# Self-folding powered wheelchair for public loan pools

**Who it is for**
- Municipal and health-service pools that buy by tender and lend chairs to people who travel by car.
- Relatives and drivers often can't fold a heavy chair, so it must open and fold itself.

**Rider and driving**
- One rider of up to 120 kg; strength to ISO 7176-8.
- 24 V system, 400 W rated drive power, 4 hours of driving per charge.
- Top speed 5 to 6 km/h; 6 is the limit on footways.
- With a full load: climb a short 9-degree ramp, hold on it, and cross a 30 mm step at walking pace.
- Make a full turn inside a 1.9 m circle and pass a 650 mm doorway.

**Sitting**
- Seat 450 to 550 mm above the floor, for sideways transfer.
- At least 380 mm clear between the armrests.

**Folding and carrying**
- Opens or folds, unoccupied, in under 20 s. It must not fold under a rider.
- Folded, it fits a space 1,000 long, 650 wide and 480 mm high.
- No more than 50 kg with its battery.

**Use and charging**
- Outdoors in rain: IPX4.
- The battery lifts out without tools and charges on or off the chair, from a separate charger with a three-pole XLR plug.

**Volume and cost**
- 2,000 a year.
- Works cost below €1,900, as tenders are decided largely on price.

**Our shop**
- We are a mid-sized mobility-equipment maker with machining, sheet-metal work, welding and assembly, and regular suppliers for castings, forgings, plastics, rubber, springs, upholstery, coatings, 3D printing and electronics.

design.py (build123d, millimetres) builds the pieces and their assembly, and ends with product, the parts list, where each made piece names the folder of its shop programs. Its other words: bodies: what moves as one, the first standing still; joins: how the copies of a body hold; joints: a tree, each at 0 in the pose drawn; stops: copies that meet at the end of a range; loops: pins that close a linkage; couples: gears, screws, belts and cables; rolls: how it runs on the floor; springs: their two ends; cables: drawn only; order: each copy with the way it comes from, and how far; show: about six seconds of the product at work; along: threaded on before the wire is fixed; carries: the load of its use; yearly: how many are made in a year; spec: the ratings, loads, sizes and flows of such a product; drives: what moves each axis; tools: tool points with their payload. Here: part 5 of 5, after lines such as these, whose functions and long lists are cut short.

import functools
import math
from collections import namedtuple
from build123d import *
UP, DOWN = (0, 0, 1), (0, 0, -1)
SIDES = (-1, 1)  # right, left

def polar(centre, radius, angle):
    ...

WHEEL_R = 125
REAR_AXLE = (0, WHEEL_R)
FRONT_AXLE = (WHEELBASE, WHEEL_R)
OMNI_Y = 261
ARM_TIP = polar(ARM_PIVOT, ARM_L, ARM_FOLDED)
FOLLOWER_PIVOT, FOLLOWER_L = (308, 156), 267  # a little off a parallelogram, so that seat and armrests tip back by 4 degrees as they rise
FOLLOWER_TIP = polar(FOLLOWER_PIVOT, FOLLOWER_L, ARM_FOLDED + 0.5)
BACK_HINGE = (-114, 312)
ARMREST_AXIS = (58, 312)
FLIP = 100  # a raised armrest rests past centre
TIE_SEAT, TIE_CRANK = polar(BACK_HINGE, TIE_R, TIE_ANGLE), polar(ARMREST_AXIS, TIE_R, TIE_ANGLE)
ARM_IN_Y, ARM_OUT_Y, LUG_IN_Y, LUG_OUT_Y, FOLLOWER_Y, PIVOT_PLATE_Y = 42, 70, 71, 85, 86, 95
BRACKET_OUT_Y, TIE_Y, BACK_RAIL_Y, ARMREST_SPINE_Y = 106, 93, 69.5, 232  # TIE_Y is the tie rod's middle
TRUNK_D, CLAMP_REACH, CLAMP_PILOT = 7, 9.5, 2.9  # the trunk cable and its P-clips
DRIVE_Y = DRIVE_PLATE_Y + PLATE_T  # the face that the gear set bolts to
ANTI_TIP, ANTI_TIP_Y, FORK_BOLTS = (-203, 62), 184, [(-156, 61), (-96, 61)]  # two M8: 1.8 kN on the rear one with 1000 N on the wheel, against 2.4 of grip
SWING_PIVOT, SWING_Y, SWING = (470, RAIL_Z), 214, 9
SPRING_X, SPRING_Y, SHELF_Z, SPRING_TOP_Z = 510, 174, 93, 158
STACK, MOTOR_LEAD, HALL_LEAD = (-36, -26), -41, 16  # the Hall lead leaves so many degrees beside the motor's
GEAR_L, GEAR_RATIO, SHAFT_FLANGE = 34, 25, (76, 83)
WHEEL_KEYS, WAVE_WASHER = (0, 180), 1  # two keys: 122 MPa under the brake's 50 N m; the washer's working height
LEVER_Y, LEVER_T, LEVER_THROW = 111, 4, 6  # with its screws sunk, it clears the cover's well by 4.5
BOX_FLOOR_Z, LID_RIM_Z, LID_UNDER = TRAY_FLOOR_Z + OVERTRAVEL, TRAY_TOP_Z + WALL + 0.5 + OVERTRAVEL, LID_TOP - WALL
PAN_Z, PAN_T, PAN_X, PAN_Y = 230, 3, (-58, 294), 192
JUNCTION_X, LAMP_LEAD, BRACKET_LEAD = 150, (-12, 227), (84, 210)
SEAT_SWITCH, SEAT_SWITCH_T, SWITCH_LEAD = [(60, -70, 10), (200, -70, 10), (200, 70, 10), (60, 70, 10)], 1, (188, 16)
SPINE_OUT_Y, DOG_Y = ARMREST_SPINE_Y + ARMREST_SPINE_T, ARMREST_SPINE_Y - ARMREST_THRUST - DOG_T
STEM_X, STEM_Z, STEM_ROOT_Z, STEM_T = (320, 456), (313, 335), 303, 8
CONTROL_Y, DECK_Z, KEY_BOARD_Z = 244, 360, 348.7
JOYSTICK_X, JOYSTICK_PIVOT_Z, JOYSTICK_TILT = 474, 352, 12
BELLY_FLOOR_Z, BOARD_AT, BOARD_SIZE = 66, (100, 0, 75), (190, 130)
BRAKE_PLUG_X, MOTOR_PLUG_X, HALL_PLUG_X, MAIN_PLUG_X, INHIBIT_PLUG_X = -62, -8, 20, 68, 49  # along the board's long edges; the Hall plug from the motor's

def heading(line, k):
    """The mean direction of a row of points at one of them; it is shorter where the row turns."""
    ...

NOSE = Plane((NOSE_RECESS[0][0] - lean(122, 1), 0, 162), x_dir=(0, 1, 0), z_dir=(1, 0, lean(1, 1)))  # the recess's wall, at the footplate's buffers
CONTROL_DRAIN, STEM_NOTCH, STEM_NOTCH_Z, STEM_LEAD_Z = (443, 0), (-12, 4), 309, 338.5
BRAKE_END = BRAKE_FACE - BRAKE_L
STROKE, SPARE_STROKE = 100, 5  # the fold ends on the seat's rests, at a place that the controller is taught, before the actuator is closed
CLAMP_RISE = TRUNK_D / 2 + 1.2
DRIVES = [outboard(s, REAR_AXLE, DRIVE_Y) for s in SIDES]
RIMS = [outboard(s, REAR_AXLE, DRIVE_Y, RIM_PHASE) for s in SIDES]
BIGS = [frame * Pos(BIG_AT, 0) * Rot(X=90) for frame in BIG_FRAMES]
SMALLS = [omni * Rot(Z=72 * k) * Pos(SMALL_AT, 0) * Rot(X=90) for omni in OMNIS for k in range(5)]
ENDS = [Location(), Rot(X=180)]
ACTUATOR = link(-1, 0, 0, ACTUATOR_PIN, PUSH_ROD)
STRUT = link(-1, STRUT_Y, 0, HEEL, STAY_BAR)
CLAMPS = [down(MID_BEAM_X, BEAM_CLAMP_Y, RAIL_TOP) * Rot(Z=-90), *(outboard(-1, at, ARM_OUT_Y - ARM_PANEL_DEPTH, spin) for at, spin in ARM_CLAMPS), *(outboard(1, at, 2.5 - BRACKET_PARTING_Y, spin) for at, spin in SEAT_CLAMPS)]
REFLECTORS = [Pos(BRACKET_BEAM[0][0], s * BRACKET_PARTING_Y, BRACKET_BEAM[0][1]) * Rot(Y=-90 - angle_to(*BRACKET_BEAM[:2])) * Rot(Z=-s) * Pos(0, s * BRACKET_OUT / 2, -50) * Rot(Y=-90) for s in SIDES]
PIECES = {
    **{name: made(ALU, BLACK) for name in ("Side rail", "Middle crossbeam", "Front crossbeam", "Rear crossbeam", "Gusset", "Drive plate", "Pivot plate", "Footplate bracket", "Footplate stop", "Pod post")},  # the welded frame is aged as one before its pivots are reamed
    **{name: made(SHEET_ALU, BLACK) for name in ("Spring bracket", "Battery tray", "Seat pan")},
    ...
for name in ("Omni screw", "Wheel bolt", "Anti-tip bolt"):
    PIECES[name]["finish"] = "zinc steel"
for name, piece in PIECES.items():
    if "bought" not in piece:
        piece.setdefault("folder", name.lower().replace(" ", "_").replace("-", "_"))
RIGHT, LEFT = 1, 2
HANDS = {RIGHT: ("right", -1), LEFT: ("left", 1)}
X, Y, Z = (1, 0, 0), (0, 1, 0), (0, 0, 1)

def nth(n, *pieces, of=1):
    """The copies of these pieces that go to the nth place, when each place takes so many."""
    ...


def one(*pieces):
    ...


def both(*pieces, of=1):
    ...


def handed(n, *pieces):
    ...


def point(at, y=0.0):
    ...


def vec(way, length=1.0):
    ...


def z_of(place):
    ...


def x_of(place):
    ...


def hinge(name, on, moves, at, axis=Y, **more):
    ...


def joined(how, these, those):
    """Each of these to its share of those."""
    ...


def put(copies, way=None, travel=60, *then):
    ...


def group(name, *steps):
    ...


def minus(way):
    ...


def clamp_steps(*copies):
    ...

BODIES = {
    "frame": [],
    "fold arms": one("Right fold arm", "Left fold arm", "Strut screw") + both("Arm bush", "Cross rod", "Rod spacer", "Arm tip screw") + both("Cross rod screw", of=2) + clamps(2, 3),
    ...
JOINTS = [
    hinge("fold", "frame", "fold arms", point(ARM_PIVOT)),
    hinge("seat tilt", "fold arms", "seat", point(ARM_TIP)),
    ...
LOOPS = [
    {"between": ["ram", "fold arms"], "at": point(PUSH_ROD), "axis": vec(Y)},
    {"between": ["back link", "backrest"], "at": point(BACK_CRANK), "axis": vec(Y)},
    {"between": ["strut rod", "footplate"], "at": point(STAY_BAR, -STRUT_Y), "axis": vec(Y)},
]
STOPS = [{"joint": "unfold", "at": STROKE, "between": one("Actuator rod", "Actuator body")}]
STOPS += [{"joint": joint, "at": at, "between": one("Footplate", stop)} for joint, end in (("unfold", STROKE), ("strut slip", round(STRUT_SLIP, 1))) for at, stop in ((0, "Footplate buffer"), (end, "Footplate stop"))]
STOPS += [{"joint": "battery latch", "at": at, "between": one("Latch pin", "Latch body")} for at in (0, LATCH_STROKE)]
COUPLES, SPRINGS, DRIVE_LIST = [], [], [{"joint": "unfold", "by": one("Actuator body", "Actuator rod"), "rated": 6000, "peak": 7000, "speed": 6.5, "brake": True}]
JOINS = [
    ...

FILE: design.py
    *joined("weld", both("Pod post", of=2), both("Side rail")), *joined("weld", both("Spring bracket"), both("Side rail")), *joined("weld", both("Gusset"), both("Side rail")), *joined("weld", both("Gusset"), both("Spring bracket")), *joined("weld", one("Middle crossbeam", "Front crossbeam"), one("Battery tray")),
    *joined("weld", both("Link cheek"), one("Link web")), *joined("weld", both("Crank", of=2), both("Torque tube")), *joined("weld", both("Dog"), both("Torque tube")), *joined("weld", one("Stem foot"), one("Control stem")), *joined("weld", one("Battery lid"), one("Battery box")),  # the last by ultrasound
    *joined("glue", both("Stator"), both("Motor housing")), *joined("glue", both("Rotor"), both("Rotor hub")), *joined("press", both("Rotor hub"), both("Rotor shaft")), *joined("press", both("Sun gear"), both("Rotor shaft")),
    *joined("press", both("Motor bearing inner", of=2), both("Rotor shaft")), *joined("press", both("Wheel bearing inner", of=2), both("Wheel shaft")),
    *joined("press", both("Wheel bearing outer", of=2), both("Output housing")),
    *joined("press", both("Motor lead seal"), both("Motor housing")), *joined("press", both("Hall lead seal"), both("Motor housing")), *joined("press", both("Shaft seal"), both("Output housing")), *joined("press", both("Tyre"), both("Rim")), *joined("press", both("Lever grip"), both("Brake lever")),
    *joined("press", both("Swing bush", of=2), one("Right swing arm", "Left swing arm")), *joined("glue", both("Rebound pad"), both("Spring bracket")), *joined("press", both("Hub bearing outer", of=2), both("Omni hub")),
    *joined("overmould", both("Large tread", of=5), both("Large core", of=5)), *joined("overmould", both("Small tread", of=5), both("Small core", of=5)),
    *joined("press", both("Large bearing outer", of=10), both("Large core", of=5)), *joined("press", both("Small bearing outer", of=10), both("Small core", of=5)), *joined("press", both("Roller carrier", of=10), both("Large axle", of=5)),
    *(join for n in HANDS for join in joined("press", nth(n, "Tube plug", of=2), one("Middle crossbeam", "Front crossbeam"))), *joined("press", both("Pod grommet", of=2), both("Side pod")), *joined("glue", one("Cell block", "Battery socket", "Vent membrane"), one("Battery box")), *joined("glue", both("Cell pad"), one("Battery lid")), *joined("glue", both("Battery pad"), one("Battery tray")),
    *joined("press", both("Arm bush"), one("Right fold arm", "Left fold arm")), *joined("press", both("Follower pivot bush"), both("Pivot plate")), *joined("press", both("Follower tip bush"), both("Follower")),
    *joined("press", one("Axle lead bush"), one("Armrest axle")), *joined("press", both("Lead bush"), one("Right seat bracket", "Left seat bracket")), *joined("press", both("Arm tip bush"), one("Right seat bracket", "Left seat bracket")), *joined("press", both("Hinge bush", of=2), one("Right seat bracket", "Left seat bracket")),
    *joined("press", both("Link bush", of=2), both("Link cheek")), *joined("press", both("Torque tube bush"), both("Torque tube")), *joined("press", both("Torque tube liner"), both("Torque tube")),
    *joined("press", both("Tie rod bush"), both("Tie rod")), *joined("press", nth(2, "Tie rod bush", of=2), both("Tie rod")), *joined("press", both("Armrest bush"), both("Armrest spine")),
    *joined("snap", both("Omni cap"), both("Omni plate")), *joined("glue", both("Seat rest"), both("Pivot plate")), *joined("glue", both("Reflector"), one("Right seat bracket", "Left seat bracket")), *joined("press", one("Charge socket cap"), one("Charge socket")),
    *joined("glue", both("Footplate buffer"), one("Chassis cover")), *joined("glue", both("Seat lamp"), one("Seat shell")), *joined("glue", one("Cushion", "Back pad", "Back lamp", "Lamp lens", "Display"), one("Seat pan", "Back sheet", "Back spine", "Back shell", "Control top")),
    *joined("press", one("Joystick knob", "Joystick boot", "Stem grommet"), one("Joystick stick", "Joystick base", "Control stem")), *joined("glue", one("Seat junction", "Seat switch"), one("Seat pan")), *joined("solder", nth(1, "Key switch", of=7), one("Key board")),
    *joined("press", both("Large bearing inner", of=10), both("Large axle", of=5)), *joined("press", both("Small bearing inner", of=10), both("Small axle", of=5)),
]

for n, (hand, s) in HANDS.items():
    BODIES |= {
        f"{hand} wheel": nth(n, "Rim", "Tyre", "Wheel shaft", "Wheel shaft circlip", "Wheel bearing spacer", "Planet carrier") + nth(n, "Wheel bearing inner", "Wheel key", of=2) + nth(n, "Wheel bolt", of=3),
        f"{hand} rotor": nth(n, "Rotor", "Rotor hub", "Rotor shaft", "Brake key", "Brake disc", "Sun gear") + nth(n, "Motor bearing inner", of=2),
        f"{hand} lever": nth(n, "Brake cam", "Brake lever", "Lever grip") + nth(n, "Lever screw", of=2),
        f"{hand} anti-tip": nth(n, "Anti-tip wheel"),
        f"{hand} swing arm": handed(n, "swing arm") + nth(n, "Stub axle", "Stub axle washer", "Stub axle screw", "Hub circlip", "Front fender") + nth(n, "Swing bush", "Hub bearing inner", "Front fender screw", of=2),
        f"{hand} omni": nth(n, "Omni hub", "Omni plate", "Omni cap") + nth(n, "Hub bearing outer", of=2) + nth(n, "Omni screw", "Large axle", "Small axle", "Large bearing spacer", "Small bearing spacer", of=5) + nth(n, "Roller carrier", "Large bearing inner", "Small bearing inner", "Small axle screw", of=10),
        f"{hand} follower": nth(n, "Follower", "Follower sleeve", "Follower pivot screw", "Follower pivot nut", "Follower tip bush"),
        f"{hand} tie rod": nth(n, "Tie rod", "Tie rod bush") + nth(n + 2, "Tie rod bush"),
        f"{hand} torque tube": nth(n, "Torque tube", "Dog", "Torque tube bush", "Torque tube liner") + nth(n, "Crank", of=2) + nth(n + 2, "Tie pin") + nth(n + 2, "Tie pin circlip", of=2),
        f"{hand} armrest": nth(n, "Armrest spine", "Armrest bush", "Armrest tip screw") + handed(n, "armrest outer", "armrest inner") + nth(n, "Armrest screw", of=4),
    }
    JOINTS += [
        hinge(f"{hand} wheel", "frame", f"{hand} wheel", point(REAR_AXLE, s * (DRIVE_Y + 50))),
        hinge(f"{hand} rotor", "frame", f"{hand} rotor", point(REAR_AXLE, s * (DRIVE_Y - 30))),
        hinge(f"{hand} brake release", "frame", f"{hand} lever", point(REAR_AXLE, s * (DRIVE_Y + BRAKE_END)), range=[0, LEVER_THROW], holds_by=nth(n, "Brake cam", "Brake body")),
        hinge(f"{hand} anti-tip", "frame", f"{hand} anti-tip", point(ANTI_TIP, s * ANTI_TIP_Y)),
        hinge(f"{hand} suspension", "frame", f"{hand} swing arm", point(SWING_PIVOT, s * SPRING_Y), minus(Y), range=[0, SWING]),
        hinge(f"{hand} omni", f"{hand} swing arm", f"{hand} omni", point(FRONT_AXLE, s * OMNI_Y)),
        hinge(f"{hand} follower", "frame", f"{hand} follower", point(FOLLOWER_PIVOT, s * PIVOT_PLATE_Y)),
        hinge(f"{hand} armrest level", "backrest", f"{hand} torque tube", point(ARMREST_AXIS, s * TIE_Y)),
        hinge(f"{hand} tie rod", "seat", f"{hand} tie rod", point(TIE_SEAT, s * TIE_Y)),
        hinge(f"{hand} armrest", f"{hand} torque tube", f"{hand} armrest", point(ARMREST_AXIS, s * ARMREST_SPINE_Y), minus(Y), range=[0, FLIP], holds_by="hand"),
    ]
    LOOPS += [{"between": [f"{hand} follower", "seat"], "at": point(FOLLOWER_TIP, s * FOLLOWER_Y), "axis": vec(Y)}, {"between": [f"{hand} tie rod", f"{hand} torque tube"], "at": point(TIE_CRANK, s * TIE_Y), "axis": vec(Y)}]
    STOPS += [{"joint": f"{hand} armrest", "at": at, "between": nth(n, "Armrest spine", "Dog")} for at in (0, FLIP)]
    STOPS += [{"joint": f"{hand} suspension", "at": 0, "between": handed(n, "swing arm") + nth(n, "Rebound pad")}, {"joint": f"{hand} suspension", "at": SWING, "between": handed(n, "swing arm") + nth(n, "Bump stop")}]
    STOPS += [{"joint": "unfold", "at": 0, "between": handed(n, "seat bracket") + nth(n, "Seat rest")}, {"joint": "unfold", "at": STROKE, "between": nth(n, "Back rail") + handed(n, "seat bracket")}]
    COUPLES.append({"follows": f"{hand} rotor", "drive": f"{hand} wheel", "ratio": GEAR_RATIO, "between": nth(n, "Sun gear", "Planet carrier"), "unit": True})
    SPRINGS.append({"copy": f"Front spring-{n}", "from": [f"{hand} swing arm", [SPRING_X, s * SPRING_Y, SHELF_Z]], "to": ["frame", [SPRING_X, s * SPRING_Y, SPRING_TOP_Z]]})
    DRIVE_LIST.append({"joint": f"{hand} wheel", "by": nth(n, "Stator", "Rotor"), "rated": 15, "peak": 43, "speed": 750, "brake": True})
    for size, places in (("Large", BIGS), ("Small", SMALLS)):
        for k in range(5 * n - 4, 5 * n + 1):
            name = f"{size.lower()} roller {k}"
            BODIES[name] = nth(k, f"{size} tread", f"{size} core") + nth(k, f"{size} bearing outer", of=2)
            JOINTS.append(hinge(name, f"{hand} omni", name, tuple(places[k - 1].position), z_of(places[k - 1])))
BODIES["right armrest"] += one("Control stem", "Stem foot", "Stem grommet", "Control base", "Control top", "Key board", "Key membrane", "Power key", "Joystick base", "Joystick boot", "Display") + nth(1, "Key switch", of=7) + both("Stem screw", of=2) + nth(1, "Control screw", of=5) + both("Stem bolt", "Key board screw", "Joystick screw") + both("Key", of=3)
JOINTS.append({"name": "joystick", "type": "ball", "on": "right armrest", "moves": "joystick", "at": [JOYSTICK_X, -CONTROL_Y, JOYSTICK_PIVOT_Z], "axis": vec(Z), "range": [-JOYSTICK_TILT, JOYSTICK_TILT], "holds_by": one("Joystick stick", "Joystick base"), "flexes": "Joystick boot-1"})


def bearing_step(name, k, way, travel=40):
    return put(nth(k, f"{name} bearing inner", f"{name} bearing outer"), way, travel)


def bearing_pair(name, k, ends):
    return [bearing_step(name, 2 * k - 1, ends[0]), put(nth(k, f"{name} bearing spacer"), ends[1], 60), bearing_step(name, 2 * k, ends[1])]


def tie_steps(n, out, back):
    """The rod drops into both forks and is pinned."""
    pins = [step for k in (n, n + 2) for step in (put(nth(k, "Tie pin"), out, 40), put(nth(2 * k - 1, "Tie pin circlip"), out, 20), put(nth(2 * k, "Tie pin circlip"), back, 4, Z, 40))]
    return [group(f"{HANDS[n][0]} tie rod", put(nth(n, "Tie rod")), put(nth(n, "Tie rod bush") + nth(n + 2, "Tie rod bush"), out, 20)), put([f"@{HANDS[n][0]} tie rod"], Z, 40), *pins]


def drive_steps(n):
    hand, s = HANDS[n]
    out, back = (0, s, 0), (0, -s, 0)
    return [
        group(f"{hand} rotor", put(nth(n, "Rotor shaft")), put(nth(n, "Rotor hub"), back, 70), put(nth(n, "Rotor"), back, 70), bearing_step("Motor", 2 * n - 1, out), bearing_step("Motor", 2 * n, back), put(nth(n, "Sun gear"), out, 30)),
        group(f"{hand} motor", put(nth(n, "Motor housing")), put(nth(n, "Stator"), back, 50), put(nth(n, "Motor lead seal"), X, 20), put(nth(n, "Hall lead seal"), x_of(DRIVES[n - 1] * Rot(Z=-HALL_LEAD)), 20), put([f"@{hand} rotor"], back, 90), put(nth(n, "Motor wave washer"), back, 40), put(nth(n, "End shield"), back, 50), put(nth(n, "Shield screw", of=4), back, 40),
              put(nth(n, "Brake key"), X, 50), put(nth(n, "Brake disc"), back, 40), put(nth(n, "Brake body", "Brake cam"), back, 40), put(nth(n, "Brake screw", of=3), back, 50),
              put(nth(n, "Brake lever"), back, 20), put(nth(n, "Lever screw", of=2), back, 20), put(nth(n, "Lever grip"), minus(X), 40)),
        group(f"{hand} output", put(nth(n, "Output housing")), bearing_step("Wheel", 2 * n - 1, back), put(nth(n, "Wheel bearing spacer"), out, 40), bearing_step("Wheel", 2 * n, out), put(nth(n, "Shaft seal"), out, 20), put(nth(n, "Wheel shaft"), out, 80),
              put(nth(n, "Wheel shaft circlip"), back, 30), *(put(nth(2 * n - 1 + k, "Wheel key"), x_of(RIMS[n - 1] * Rot(Z=angle)), 50) for k, angle in enumerate(WHEEL_KEYS)), put(nth(n, "Planet carrier"), back, 40)),
        put([f"@{hand} motor"], back, 24, Z, 200), put(nth(n, "Ring gear"), out, 60), put([f"@{hand} output"], out, 60), put(nth(n, "Gear screw", of=4), out, 80),
        put(nth(n, "Anti-tip fork"), minus(X), 120), put(nth(n, "Fork nut", of=2), DOWN, 40), put(nth(n, "Fork bolt", of=2), out, 40),
        put(nth(n, "Anti-tip wheel", "Anti-tip sleeve"), DOWN, 50), put(nth(n, "Anti-tip bolt"), out, 60), put(nth(n, "Anti-tip nut"), back, 20),
    ]


def suspension_steps(n):
    hand, s = HANDS[n]
    out, back = (0, s, 0), (0, -s, 0)
    return [
        group(f"{hand} spring", put(nth(n, "Bump stop post")), put(nth(n, "Bump stop"), DOWN, 20), put(nth(n, "Front spring"), DOWN, 70)), put([f"@{hand} spring"], out, 50), put(nth(n, "Bump stop screw"), Z, 30),
        group(f"{hand} swing arm", put(handed(n, "swing arm")), put(nth(2 * n - 1, "Swing bush"), out, 30), put(nth(2 * n, "Swing bush"), back, 30),
              put(nth(n, "Stub axle"), out, 40), put(nth(n, "Stub axle washer"), back, 60), put(nth(n, "Stub axle screw"), back, 70)),
        put([f"@{hand} swing arm"], out, 80), put(nth(n, "Swing pin"), out, 120), put(nth(n, "Swing pin washer"), DOWN, 40), put(nth(n, "Swing pin screw"), back, 22, DOWN, 40), put(nth(n, "Rebound pad"), X, 50),
    ]


def omni_steps(n):
    hand, s = HANDS[n]
    out, back, rollers = (0, s, 0), (0, -s, 0), range(5 * n - 4, 5 * n + 1)
    steps = []
    for k in rollers:
        ends = [z_of(BIGS[k - 1] * end) for end in ENDS]
        steps.append(group(f"large roller {k}", put(nth(k, "Large core")), put(nth(k, "Large tread"), ends[0], 80), *bearing_pair("Large", k, ends),
                           put(nth(k, "Large axle"), ends[0], 70), *(put(nth(2 * k - 1 + e, "Roller carrier"), ends[1 - e], 50) for e in (0, 1))))
        ends = [z_of(SMALLS[k - 1] * end) for end in ENDS]
        steps.append(group(f"small roller {k}", put(nth(k, "Small core")), put(nth(k, "Small tread"), ends[0], 80), *bearing_pair("Small", k, ends), put(nth(k, "Small axle"), ends[0], 80)))
    return steps + [
        group(f"{hand} omni", put(nth(n, "Omni hub")), bearing_step("Hub", 2 * n - 1, back), bearing_step("Hub", 2 * n, out), *(put([f"@large roller {k}"], x_of(BIGS[k - 1]), 80) for k in rollers),
              *(step for k in rollers for step in (put([f"@small roller {k}"], x_of(SMALLS[k - 1]), 60), put(nth(k, "Small axle screw", of=2), x_of(SMALLS[k - 1]), 30))),
              put(nth(n, "Omni plate"), out, 40), put(nth(n, "Omni screw", of=5), out, 60)),
        put([f"@{hand} omni"], out, 90), put(nth(n, "Hub circlip"), out, 40), put(nth(n, "Omni cap"), out, 40),
    ]


def each_side(steps):
    return [step for n, (_, s) in HANDS.items() for step in steps(n, (0, s, 0), (0, -s, 0))]


TO_RIGHT = minus(Y)
ORDER = [
    put(one("Middle crossbeam")), put(both("Side rail"), DOWN, 40), put(one("Front crossbeam"), Z, 40), put(both("Pivot plate"), minus(X), 40), put(both("Footplate bracket"), X, 40), put(both("Footplate stop"), X, 30), put(both("Gusset"), Z, 40), put(one("Battery tray"), Z, 80),
    *each_side(lambda n, out, back: [put(nth(n, "Drive plate", "Spring bracket") + nth(n, "Pod post", of=2), out, 60)]), put(one("Rear crossbeam"), DOWN, 40),
    *drive_steps(RIGHT), *drive_steps(LEFT), *suspension_steps(RIGHT), *suspension_steps(LEFT),
    put(one("Battery plug"), DOWN, 50), put(both("Socket screw", "Battery pad"), Z, 90), put(both("Seat rest"), Z, 20), *clamp_steps(1),
    *each_side(lambda n, out, back: [put(nth(n, "Follower pivot bush"), back, 20, Z, 40), put(nth(n, "Pod grommet", "Tube plug", of=2), out, 20)]),
    group("cover", put(one("Chassis cover")), put(both("Footplate buffer"), tuple(NOSE.z_dir), 20)), put(["@cover"], Z, 160), put(both("Cover screw", of=2), Z, 30), put(both("Sill screw"), DOWN, 50),
    *each_side(lambda n, out, back: [
        group(f"{HANDS[n][0]} arm", put(handed(n, "fold arm")), put(nth(n, "Arm bush"), out, 30), *clamp_steps(*[2, 3] * (n == RIGHT))),
        group(f"{HANDS[n][0]} follower", put(nth(n, "Follower")), put(nth(n, "Follower tip bush"), back, 20)),
        group(f"{HANDS[n][0]} bracket", put(handed(n, "seat bracket")), put(nth(n, "Arm tip bush", "Lead bush"), back, 50), put(nth(2 * n - 1, "Hinge bush"), out, 30), put(nth(2 * n, "Hinge bush"), back, 30), put(nth(n, "Reflector"), z_of(REFLECTORS[n - 1]), 20), *clamp_steps(*[4, 5] * (n == RIGHT))),
        group(f"{HANDS[n][0]} torque tube", put(nth(n, "Torque tube")), put(nth(2 * n - 1, "Crank"), back, 30), put(nth(2 * n, "Crank"), out, 170), put(nth(n, "Dog"), out, 40), put(nth(n, "Torque tube bush"), back, 30), put(nth(n, "Torque tube liner"), out, 30)),
        group(f"{HANDS[n][0]} spine", put(nth(n, "Armrest spine")), put(nth(n, "Armrest bush"), back, 30))]),
    group("back link", put(one("Link web")), *each_side(lambda n, out, back: [put(nth(n, "Link cheek"), out, 20), put(nth(n, "Link bush", of=2), out, 20)])),
    group("pan", put(one("Seat pan")), put(one("Seat junction"), DOWN, 40), put(one("Seat switch"), Z, 20), put(one("Lap belt"), Z, 20), put(both("Belt bolt"), Z, 20, X, 40), put(both("Belt nut"), DOWN, 30)),
    group("back frame", put(one("Back spine")), put(one("Tail bar"), Z, 40), *each_side(lambda n, out, back: [put(nth(n, "Tail bar screw"), out, 30)]), put(one("Back lamp"), Z, 30),
          put(one("Back sheet"), DOWN, 30), put(both("Back sheet screw", of=2), DOWN, 20), put(both("Back sheet nut", of=2), Z, 60), put(one("Armrest axle"), TO_RIGHT, 320), put(one("Axle peg"), DOWN, 20), put(one("Axle lead bush"), Z, 30),
          *each_side(lambda n, out, back: [put(nth(n, "Rail spacer"), out, 220), put(nth(n, "Back rail"), out, 200)])),
    group("back shell", put(one("Back shell")), put(one("Lamp lens"), DOWN, 90)),
    # Seat and backrest are built on the linkage at the bench, where the back shell's screws are reached from below
    group("linkage", put(both("Cross rod")), put(one("Actuator body", "Actuator rod"), Y, 80), put(["@back link"], Y, 110),
          *each_side(lambda n, out, back: [put(nth(n, "Rod spacer"), out, 60), put([f"@{HANDS[n][0]} arm"], out, 40), put(nth(n, "Cross rod screw", of=2), out, 60), put([f"@{HANDS[n][0]} bracket"], out, 60),
                                           put(nth(n, "Arm tip screw"), out, 60), put([f"@{HANDS[n][0]} follower"], out, 40), put(nth(n + 2, "Follower sleeve"), out, 40), put(nth(n, "Follower tip screw"), out, 40)]),
          put(both("Axle spacer"), Z, 40), put(nth(2, "Seat axle"), TO_RIGHT, 240), *each_side(lambda n, out, back: [put(nth(2 + n, "Seat axle circlip"), out, 20)]),
          put(["@pan"], Z, 120), put(both("Pan bolt", of=3), Z, 20, X, 45), *each_side(lambda n, out, back: [put(both("Pan nut", of=3)[n - 1::2], DOWN, 11, out, 40)]),
          put(one("Seat shell"), Z, 160), put(both("Seat shell screw", of=2), Z, 40), *each_side(lambda n, out, back: [put(nth(n, "Seat lamp"), out, 20)]),
          put(["@back frame"], Z, 80), put(both("Hinge spacer", "Hinge shim"), Z, 60), put(one("Seat axle"), TO_RIGHT, 240), put(one("Crank pin"), TO_RIGHT, 170),
          *each_side(lambda n, out, back: [put(nth(n, "Seat axle circlip"), out, 20), put(nth(n, "Crank pin circlip"), out, 8, minus(X), 40), put([f"@{HANDS[n][0]} torque tube"], out, 220), *tie_steps(n, out, back)]),
          put(both("Back shell spacer"), Z, 40), put(["@back shell"], Z, 90), put(both("Back shell screw", of=2) + both("Spacer screw"), DOWN, 240), put(one("Back pad"), DOWN, 4, X, 420), put(one("Cushion"), Z, 4, X, 440)),
    put(["@linkage"], Z, 200), put(both("Arm shim"), DOWN, 80), put(one("Arm axle"), TO_RIGHT, 340),
    *each_side(lambda n, out, back: [put(nth(n, "Arm axle circlip"), out, 130), put(nth(n, "Follower sleeve"), out, 50, DOWN, 10, out, 100), put(nth(n, "Follower pivot screw"), out, 150), put(nth(n, "Follower pivot nut"), back, 12, DOWN, 120),
                                     put(handed(n, "armrest inner"), out, 50), put([f"@{HANDS[n][0]} spine"], out, 30), put(nth(n, "Armrest washer"), out, 20), put(nth(n, "Armrest shim"), out, 20), put(nth(n, "Armrest circlip"), out, 20)]),
    put(one("Footplate"), X, 80), *each_side(lambda n, out, back: [put(nth(n, "Footplate pin"), out, 200), put(nth(n, "Footplate shim"), back, 10, X, 60), put(nth(n, "Footplate circlip"), back, 10, X, 60)]),
    group("stay", put(one("Stay")), {"put": one("Strut rod"), "along": "Stay-1"}, put(one("Strut body"), minus(x_of(STRUT)), 110)), put(["@stay"], X, 360), put(both("Stay screw", of=2), X, 40), put(one("Strut screw"), Y, 30, DOWN, 60),
    group("belly", put(one("Belly tray")), put(one("Power board"), Z, 30), put(both("Power board screw", of=2), Z, 30), put(one("Board hood"), Z, 30), put(both("Hood screw", of=2), Z, 30)), put(["@belly"], DOWN, 60), put(both("Belly screw", of=3), DOWN, 30),
    group("key board", put(one("Key board")), put(nth(1, "Key switch", of=7), Z, 10)),
    group("control top", put(one("Control top")), put(both("Key", of=3) + one("Power key"), DOWN, 30), put(one("Key membrane"), DOWN, 30), put(["@key board"], DOWN, 30), put(both("Key board screw"), DOWN, 30),
          put(one("Joystick base", "Joystick stick"), DOWN, 80), put(both("Joystick screw"), DOWN, 40), put(one("Joystick boot"), Z, 60), put(one("Joystick knob"), Z, 40), put(one("Display"), (-1, 0, 1), 20)),
    group("stem", put(one("Control stem")), put(one("Stem foot"), X, 40), put(one("Stem grommet"), minus(X), 110)),
    group("control", put(one("Control base")), put(["@stem"], Z, 60), put(both("Stem screw", of=2), Z, 50), put(["@control top"], Z, 60), put(nth(1, "Control screw", of=5), DOWN, 60)),
    put(["@control"], TO_RIGHT, 60), put(both("Stem bolt"), TO_RIGHT, 30),
    *each_side(lambda n, out, back: [put(handed(n, "armrest outer"), out, 40), put(nth(n, "Armrest screw", of=4)[:3], back, 30, Z, 80), put(nth(4 * n, "Armrest screw"), back, 40), put(nth(n, "Armrest tip screw"), DOWN, 20),
                                     put(nth(n, "Side pod"), out, 40), put(nth(n, "Rear fender"), out, 120), put(nth(n, "Rear fender screw", of=2), out, 100), put(nth(n, "Front fender"), out, 90), put(nth(n, "Front fender screw", of=2), out, 90),
                                     group(f"{HANDS[n][0]} wheel", put(nth(n, "Rim")), put(nth(n, "Tyre"), back, 80)), put([f"@{HANDS[n][0]} wheel"], out, 80), put(nth(n, "Wheel bolt", of=3), out, 30)]),
    *omni_steps(RIGHT), *omni_steps(LEFT),
    group("lid", put(one("Battery lid")), put(one("Strap"), Z, 20), put(both("Strap stud"), Z, 20), put(both("Strap seal"), DOWN, 20), put(both("Strap screw"), DOWN, 30), put(both("Cell pad"), DOWN, 20),
          put(one("Charge socket gasket"), Z, 20), put(one("Charge socket"), Z, 40), put(one("Charge socket plate"), DOWN, 30), put(both("Charge socket seal"), Z, 10), put(both("Charge socket screw"), Z, 20), put(one("Charge socket cap"), Z, 20)),
    group("battery", put(one("Battery box")), put(one("Battery socket", "Vent membrane"), Z, 110), put(one("Cell block"), Z, 100), put(["@lid"], Z, 30)), put(["@battery"], Z, 95, TO_RIGHT, 10), put(one("Latch body", "Latch pin"), X, 90),
]


def cable(d, finish, *legs):
    """Legs are a body and the points that are fixed to it."""
    stations = [(body, Vector(p)) for body, *points in legs for p in points]
    line = [p for _, p in stations]
    return {"d": d, "finish": finish, "through": [[body, vec(p), vec(heading(line, k).normalized())] for k, (body, p) in enumerate(stations)]}


def flipped(s, *points):
    return [(x, s * y, z) for x, y, z in points]


# Supply rails
#   25.2 V, 40 A: cell block, its fuse and protection board, socket, blade plug, J1 of the power board (4 mm2), main switch, bridges. Thermistors at the main switch and at each wheel's bridge lower the current, then clear the latch.
#   25.2 V, 5 A: main switch, a fuse of its own, the actuator's bridge, J8.
#   25.2 V, 3 A: J1, fuse, a second switch; brakes, lamps, hand control and the step-downs. Only the power key's latch stays on, with 0.1 mA.
#   29.4 V, 5 A: the separate charger, XLR socket in the battery's lid, protection board. The charger's plug earths pin 3, which holds the latch off through the third blade and J9.
#   12 V, 0.5 A: step-down on the power board; gate drivers.   3.3 V, 0.15 A: a step-down on each board; logic, Hall sensors, potentiometer, display, joystick.
# Loads
#   wheel motors, 10 A rated and 29 A peak each: three-phase bridges on J2 and J3, Hall sensors on J4 and J5; one cable to each
#   brakes, 0.5 A each, applied without current: low-side switches on J6 and J7, which also read the release switches; one cable each
#   actuator, 3.4 A rated and 4 A peak: fused full bridge with a shunt on J8, which also reads its potentiometer; trunk cable, seat junction, actuator lead. The fold stops at a rise of current, and the wheels are driven only when it is open.
#   seat switch: input on J8; trunk cable, seat junction, its lead. A rider, or a broken lead, holds the bridge's folding side low, past the controller.
#   back lamp and seat lamps, 0.2 A: low-side switch on J8; trunk cable, seat junction, one lead each
#   hand control: 25.2 V, CAN and the power key's wire on J8; trunk cable, seat junction, bus lead through the armrest axle to J1 of the key board; joystick (two channels an axis) on its J2, display on J3; both ends of the bus run on a crystal
#   stop: the power key is wired to the latch, which opens both switches and so closes the brakes; a controller can clear the latch but not set it. A centred joystick, channels that disagree or a silent bus also stop the chair.
# Each lead passes its hinge on the side where it is longest when folded, as drawn; those to the power board are long enough to plug in with the belly tray lowered by 150.
BLACK_LEAD = "black rubber"
BRAKE_X, MOTOR_X, MAIN_X, INHIBIT_X = (BOARD_AT[0] + x for x in (BRAKE_PLUG_X, MOTOR_PLUG_X, MAIN_PLUG_X, INHIBIT_PLUG_X))
CLAMPED = [tuple((p * Pos(-CLAMP_REACH, 0, CLAMP_RISE)).position) for p in CLAMPS]


def about(centre, radius, y, *angles):
    return [point(polar(centre, radius, angle), y) for angle in angles]


def to_backrest(s):
    """From the seat junction round the back of the hinge's boss."""
    return ("seat", *flipped(s, (125, 6, 223), (90, 12, 224), (40, 58, 223), (-30, 58, 216), (-55, 58, 207), (-84, 58, 208), (-98, 58, 236), (-102, 58, 280)), *about(BACK_HINGE, 19.5, s * 58, 255, 220, 190, 175))


CABLES = [
    *(cable(4.5, finish, ("battery", (x, 77, 156), (x, 88, 153), (x, 92, 144), (x, 92, BOX_FLOOR_Z + 22))) for x, finish in ((410, "red rubber"), (430, BLACK_LEAD))),
    cable(4, BLACK_LEAD, ("battery", (508, 92, 174.8), (508, 92, 163), (508, 88, 154), (508, 77, 151))),
    cable(2, "orange rubber", ("battery", (500, 92, 174.8), (496, 94, 165), (470, 99, 162), (432, 99, 160), (420, 94, 148), (420, 92, BOX_FLOOR_Z + 22))),
    *(cable(4.5, finish, ("frame", (403, 92 + u, 94.5), (380, 90 + u, 91), (345, 84 + u, 80), (300, 100 + u, 74), (250, 132 + u, 74), (196, 136 + u, 75), (MAIN_X - u * 1.44, 112, 79), (MAIN_X - u * 1.44, 92, 81), (MAIN_X - u * 1.44, 55, 80))) for u, finish in ((2.5, BLACK_LEAD), (-2.5, "red rubber"))),
    cable(2, "orange rubber", ("frame", (403, 92, 98.5), (380, 90, 96), (345, 92, 86), (300, 112, 80), (250, 142, 79), (190, 146, 78), (156, 130, 78), (INHIBIT_X, 108, 79), (INHIBIT_X, 92, 80), (INHIBIT_X, 62, 80))),
    *(cable(6, BLACK_LEAD, ("frame", *flipped(s, (35.2, DRIVE_Y + MOTOR_LEAD, WHEEL_R), (50, DRIVE_Y + MOTOR_LEAD, WHEEL_R), (110, 154, 124), (170, 150, 118), (196, 132, 108), (170, 116, 98), (125, 130, 86), (98, 120, 81), (MOTOR_X, 98, 80), (MOTOR_X, 88, 80), (MOTOR_X, 59, 80)))) for s in SIDES),
    *(cable(3, BLACK_LEAD, ("frame", *flipped(s, *((x, DRIVE_Y + MOTOR_LEAD, z) for x, z in (polar(REAR_AXLE, r, s * HALL_LEAD) for r in (33, 50))), (110, 152, WHEEL_R + 12 * s), (168, 146, 120 + 10 * s), (184, 132, 121), (165, 120, 112), (x + 22, 120, 97), (x + 3, 112, 86), (x, 98, 80), (x, 88, 80), (x, 62, 80)))) for s in SIDES for x in [MOTOR_X + s * HALL_PLUG_X]),
    *(cable(3, BLACK_LEAD, ("frame", *flipped(s, (31, 130, WHEEL_R), (45, 130, WHEEL_R), (100, 132, 126), (128, 138, 118), (110, 146, 100), (70, 142, 80), (44, 124, 76), (BRAKE_X, 102, 79), (BRAKE_X, 88, 80), (BRAKE_X, 62, 80)))) for s in SIDES),
    cable(TRUNK_D, BLACK_LEAD, ("frame", (MAIN_X, -61, 80.5), (MAIN_X, -92, 81), (MAIN_X + 5, -112, 79), (200, -134, 76), (290, -134, 78), (372, -124, 88), (404, -100, 93), (388, -78, 99.5), CLAMPED[0], (336, -76.5, 105), (304, -76, 122), (286, -76, 139)),
          ("fold arms", (236, -75, 139), (205, -74.7, 128.5), CLAMPED[1], (135, -74.7, 129), CLAMPED[2], (42, -75.5, 121), *about(ARM_TIP, 24, -76, -90)),
          ("seat", *about(ARM_TIP, 24, -76, 175), (-39, -75.5, 173), CLAMPED[3], (-37, -75.3, 213), (-14, -75.3, 220), (50, -75.3, 220), CLAMPED[4], (126, -72, 221), (148, -54, 223), (150, -40, 223), (150, -30, 223))),
    cable(5, BLACK_LEAD, ("seat", (175, -24, 223), (198, -32, 221), (224, -54, 212)), ("actuator", *(tuple((ACTUATOR * Pos(*at)).position) for at in ((32, 1, 46), (30, 0, 31), (30, 0, 20))))),
    cable(3, BLACK_LEAD, ("seat", (*SWITCH_LEAD, PAN_Z - 1), (SWITCH_LEAD[0] - 2, SWITCH_LEAD[1], 224.5), (181, SWITCH_LEAD[1], 222), (175, SWITCH_LEAD[1], 222))),
    *(cable(3, BLACK_LEAD, ("seat", *flipped(s, (125, 16, 223), (110, 18, 226), (90, 36, 220), (BRACKET_LEAD[0], 66, BRACKET_LEAD[1]), (BRACKET_LEAD[0], 104, BRACKET_LEAD[1]), (60, 160, 205), (6, 194, 206), (-12, 197, 217), (-12, 202, 226), (-12, 206.4, 227)))) for s in SIDES),
    cable(3, BLACK_LEAD, to_backrest(1), ("backrest", *about(BACK_HINGE, 20, 58, 68, 52), (-70, 58, 333), (-30, 58, 337), (6, 58, 337))),
    cable(3, BLACK_LEAD, to_backrest(-1), ("backrest", *about(BACK_HINGE, 20, -58, 68, 52), (-70, -58, 337), (-44, -54, 346), (-26, -38, 342), (-6, -6, 326), (30, 20, 326), (52, 20, 333), (58, 9, 332), (58, 1.6, 323), (58, -1.6, 317), (58, -10, 312.6), (58, -30, 312), (58, -130, 312), (56, -236, 312)),
          ("right armrest", (57, -247, 312), (64, -254.5, 314), (82, -254, 321), (143, -251, 328), (265, -250, 329), (310, -254, 329), (345, -254.3, 329), (362, -254.2, 331), (374, -254, 336.5), (384, -250.5, STEM_LEAD_Z), *((x, -SPINE_OUT_Y - STEM_T / 2, STEM_LEAD_Z) for x in (395, 402, 409)), (414.5, -246.5, 340.5), (416, -246, 345.5))),
    cable(2.5, BLACK_LEAD, ("right armrest", (445, -230, 345.5), (446.5, -230.5, 341), (453, -233, 337), (461, -236.5, 336))),
    cable(2, BLACK_LEAD, ("right armrest", (431, -223, 345.5), (437, -223, 340), (470, -222, 338), (490, -236, 336), (504, -244, 341), (524, -244, 360), (536, -244, 374), (538, -244, 383.4))),
]

product = {
    "name": "Self-folding powered wheelchair",
    "yearly": 2000,
    "pieces": PIECES,
    "bodies": BODIES,
    "joins": JOINS,
    "joints": JOINTS,
    "loops": LOOPS,
    "stops": STOPS,
    "couples": COUPLES,
    "springs": SPRINGS,
    "drives": DRIVE_LIST,
    "rolls": {"along": vec(X), "wheels": [[f"{hand} wheel", f"Tyre-{n}"] for n, (hand, _) in HANDS.items()] + [[f"{hand} omni", *nth(n, "Large tread", "Small tread", of=5)] for n, (hand, _) in HANDS.items()]},
    "tools": [{"on": "Cushion-1", "at": [120, 0, 262], "payload_kg": 120}],  # the rider asks 1.6 kN of the actuator when the chair is open, and 5.9 kN on a seat just off its rests
    "carries": [{"on": one("Seat pan"), "newtons": 1180}],
    "cables": CABLES,
    "order": ORDER,
    "show": [{"move": {"unfold": STROKE, "strut slip": 0}, "seconds": 2.5}, {"light": True, "move": {"joystick.tilt": 10, "roll": 500}, "seconds": 1.5}, {"move": {"joystick.tilt": 0, "right armrest": FLIP, "left armrest": FLIP}, "seconds": 0.8}, {"move": {"right armrest": 0, "left armrest": 0, "roll": 0}, "seconds": 1.2}, {"move": {"unfold": 0, "strut slip": 0}, "seconds": 2}],
    "spec": {"grams": 45200, "size": [None, 590, 420], "volts": 24, "watts": 400, "ip": 4, "run_hours": 4},
}
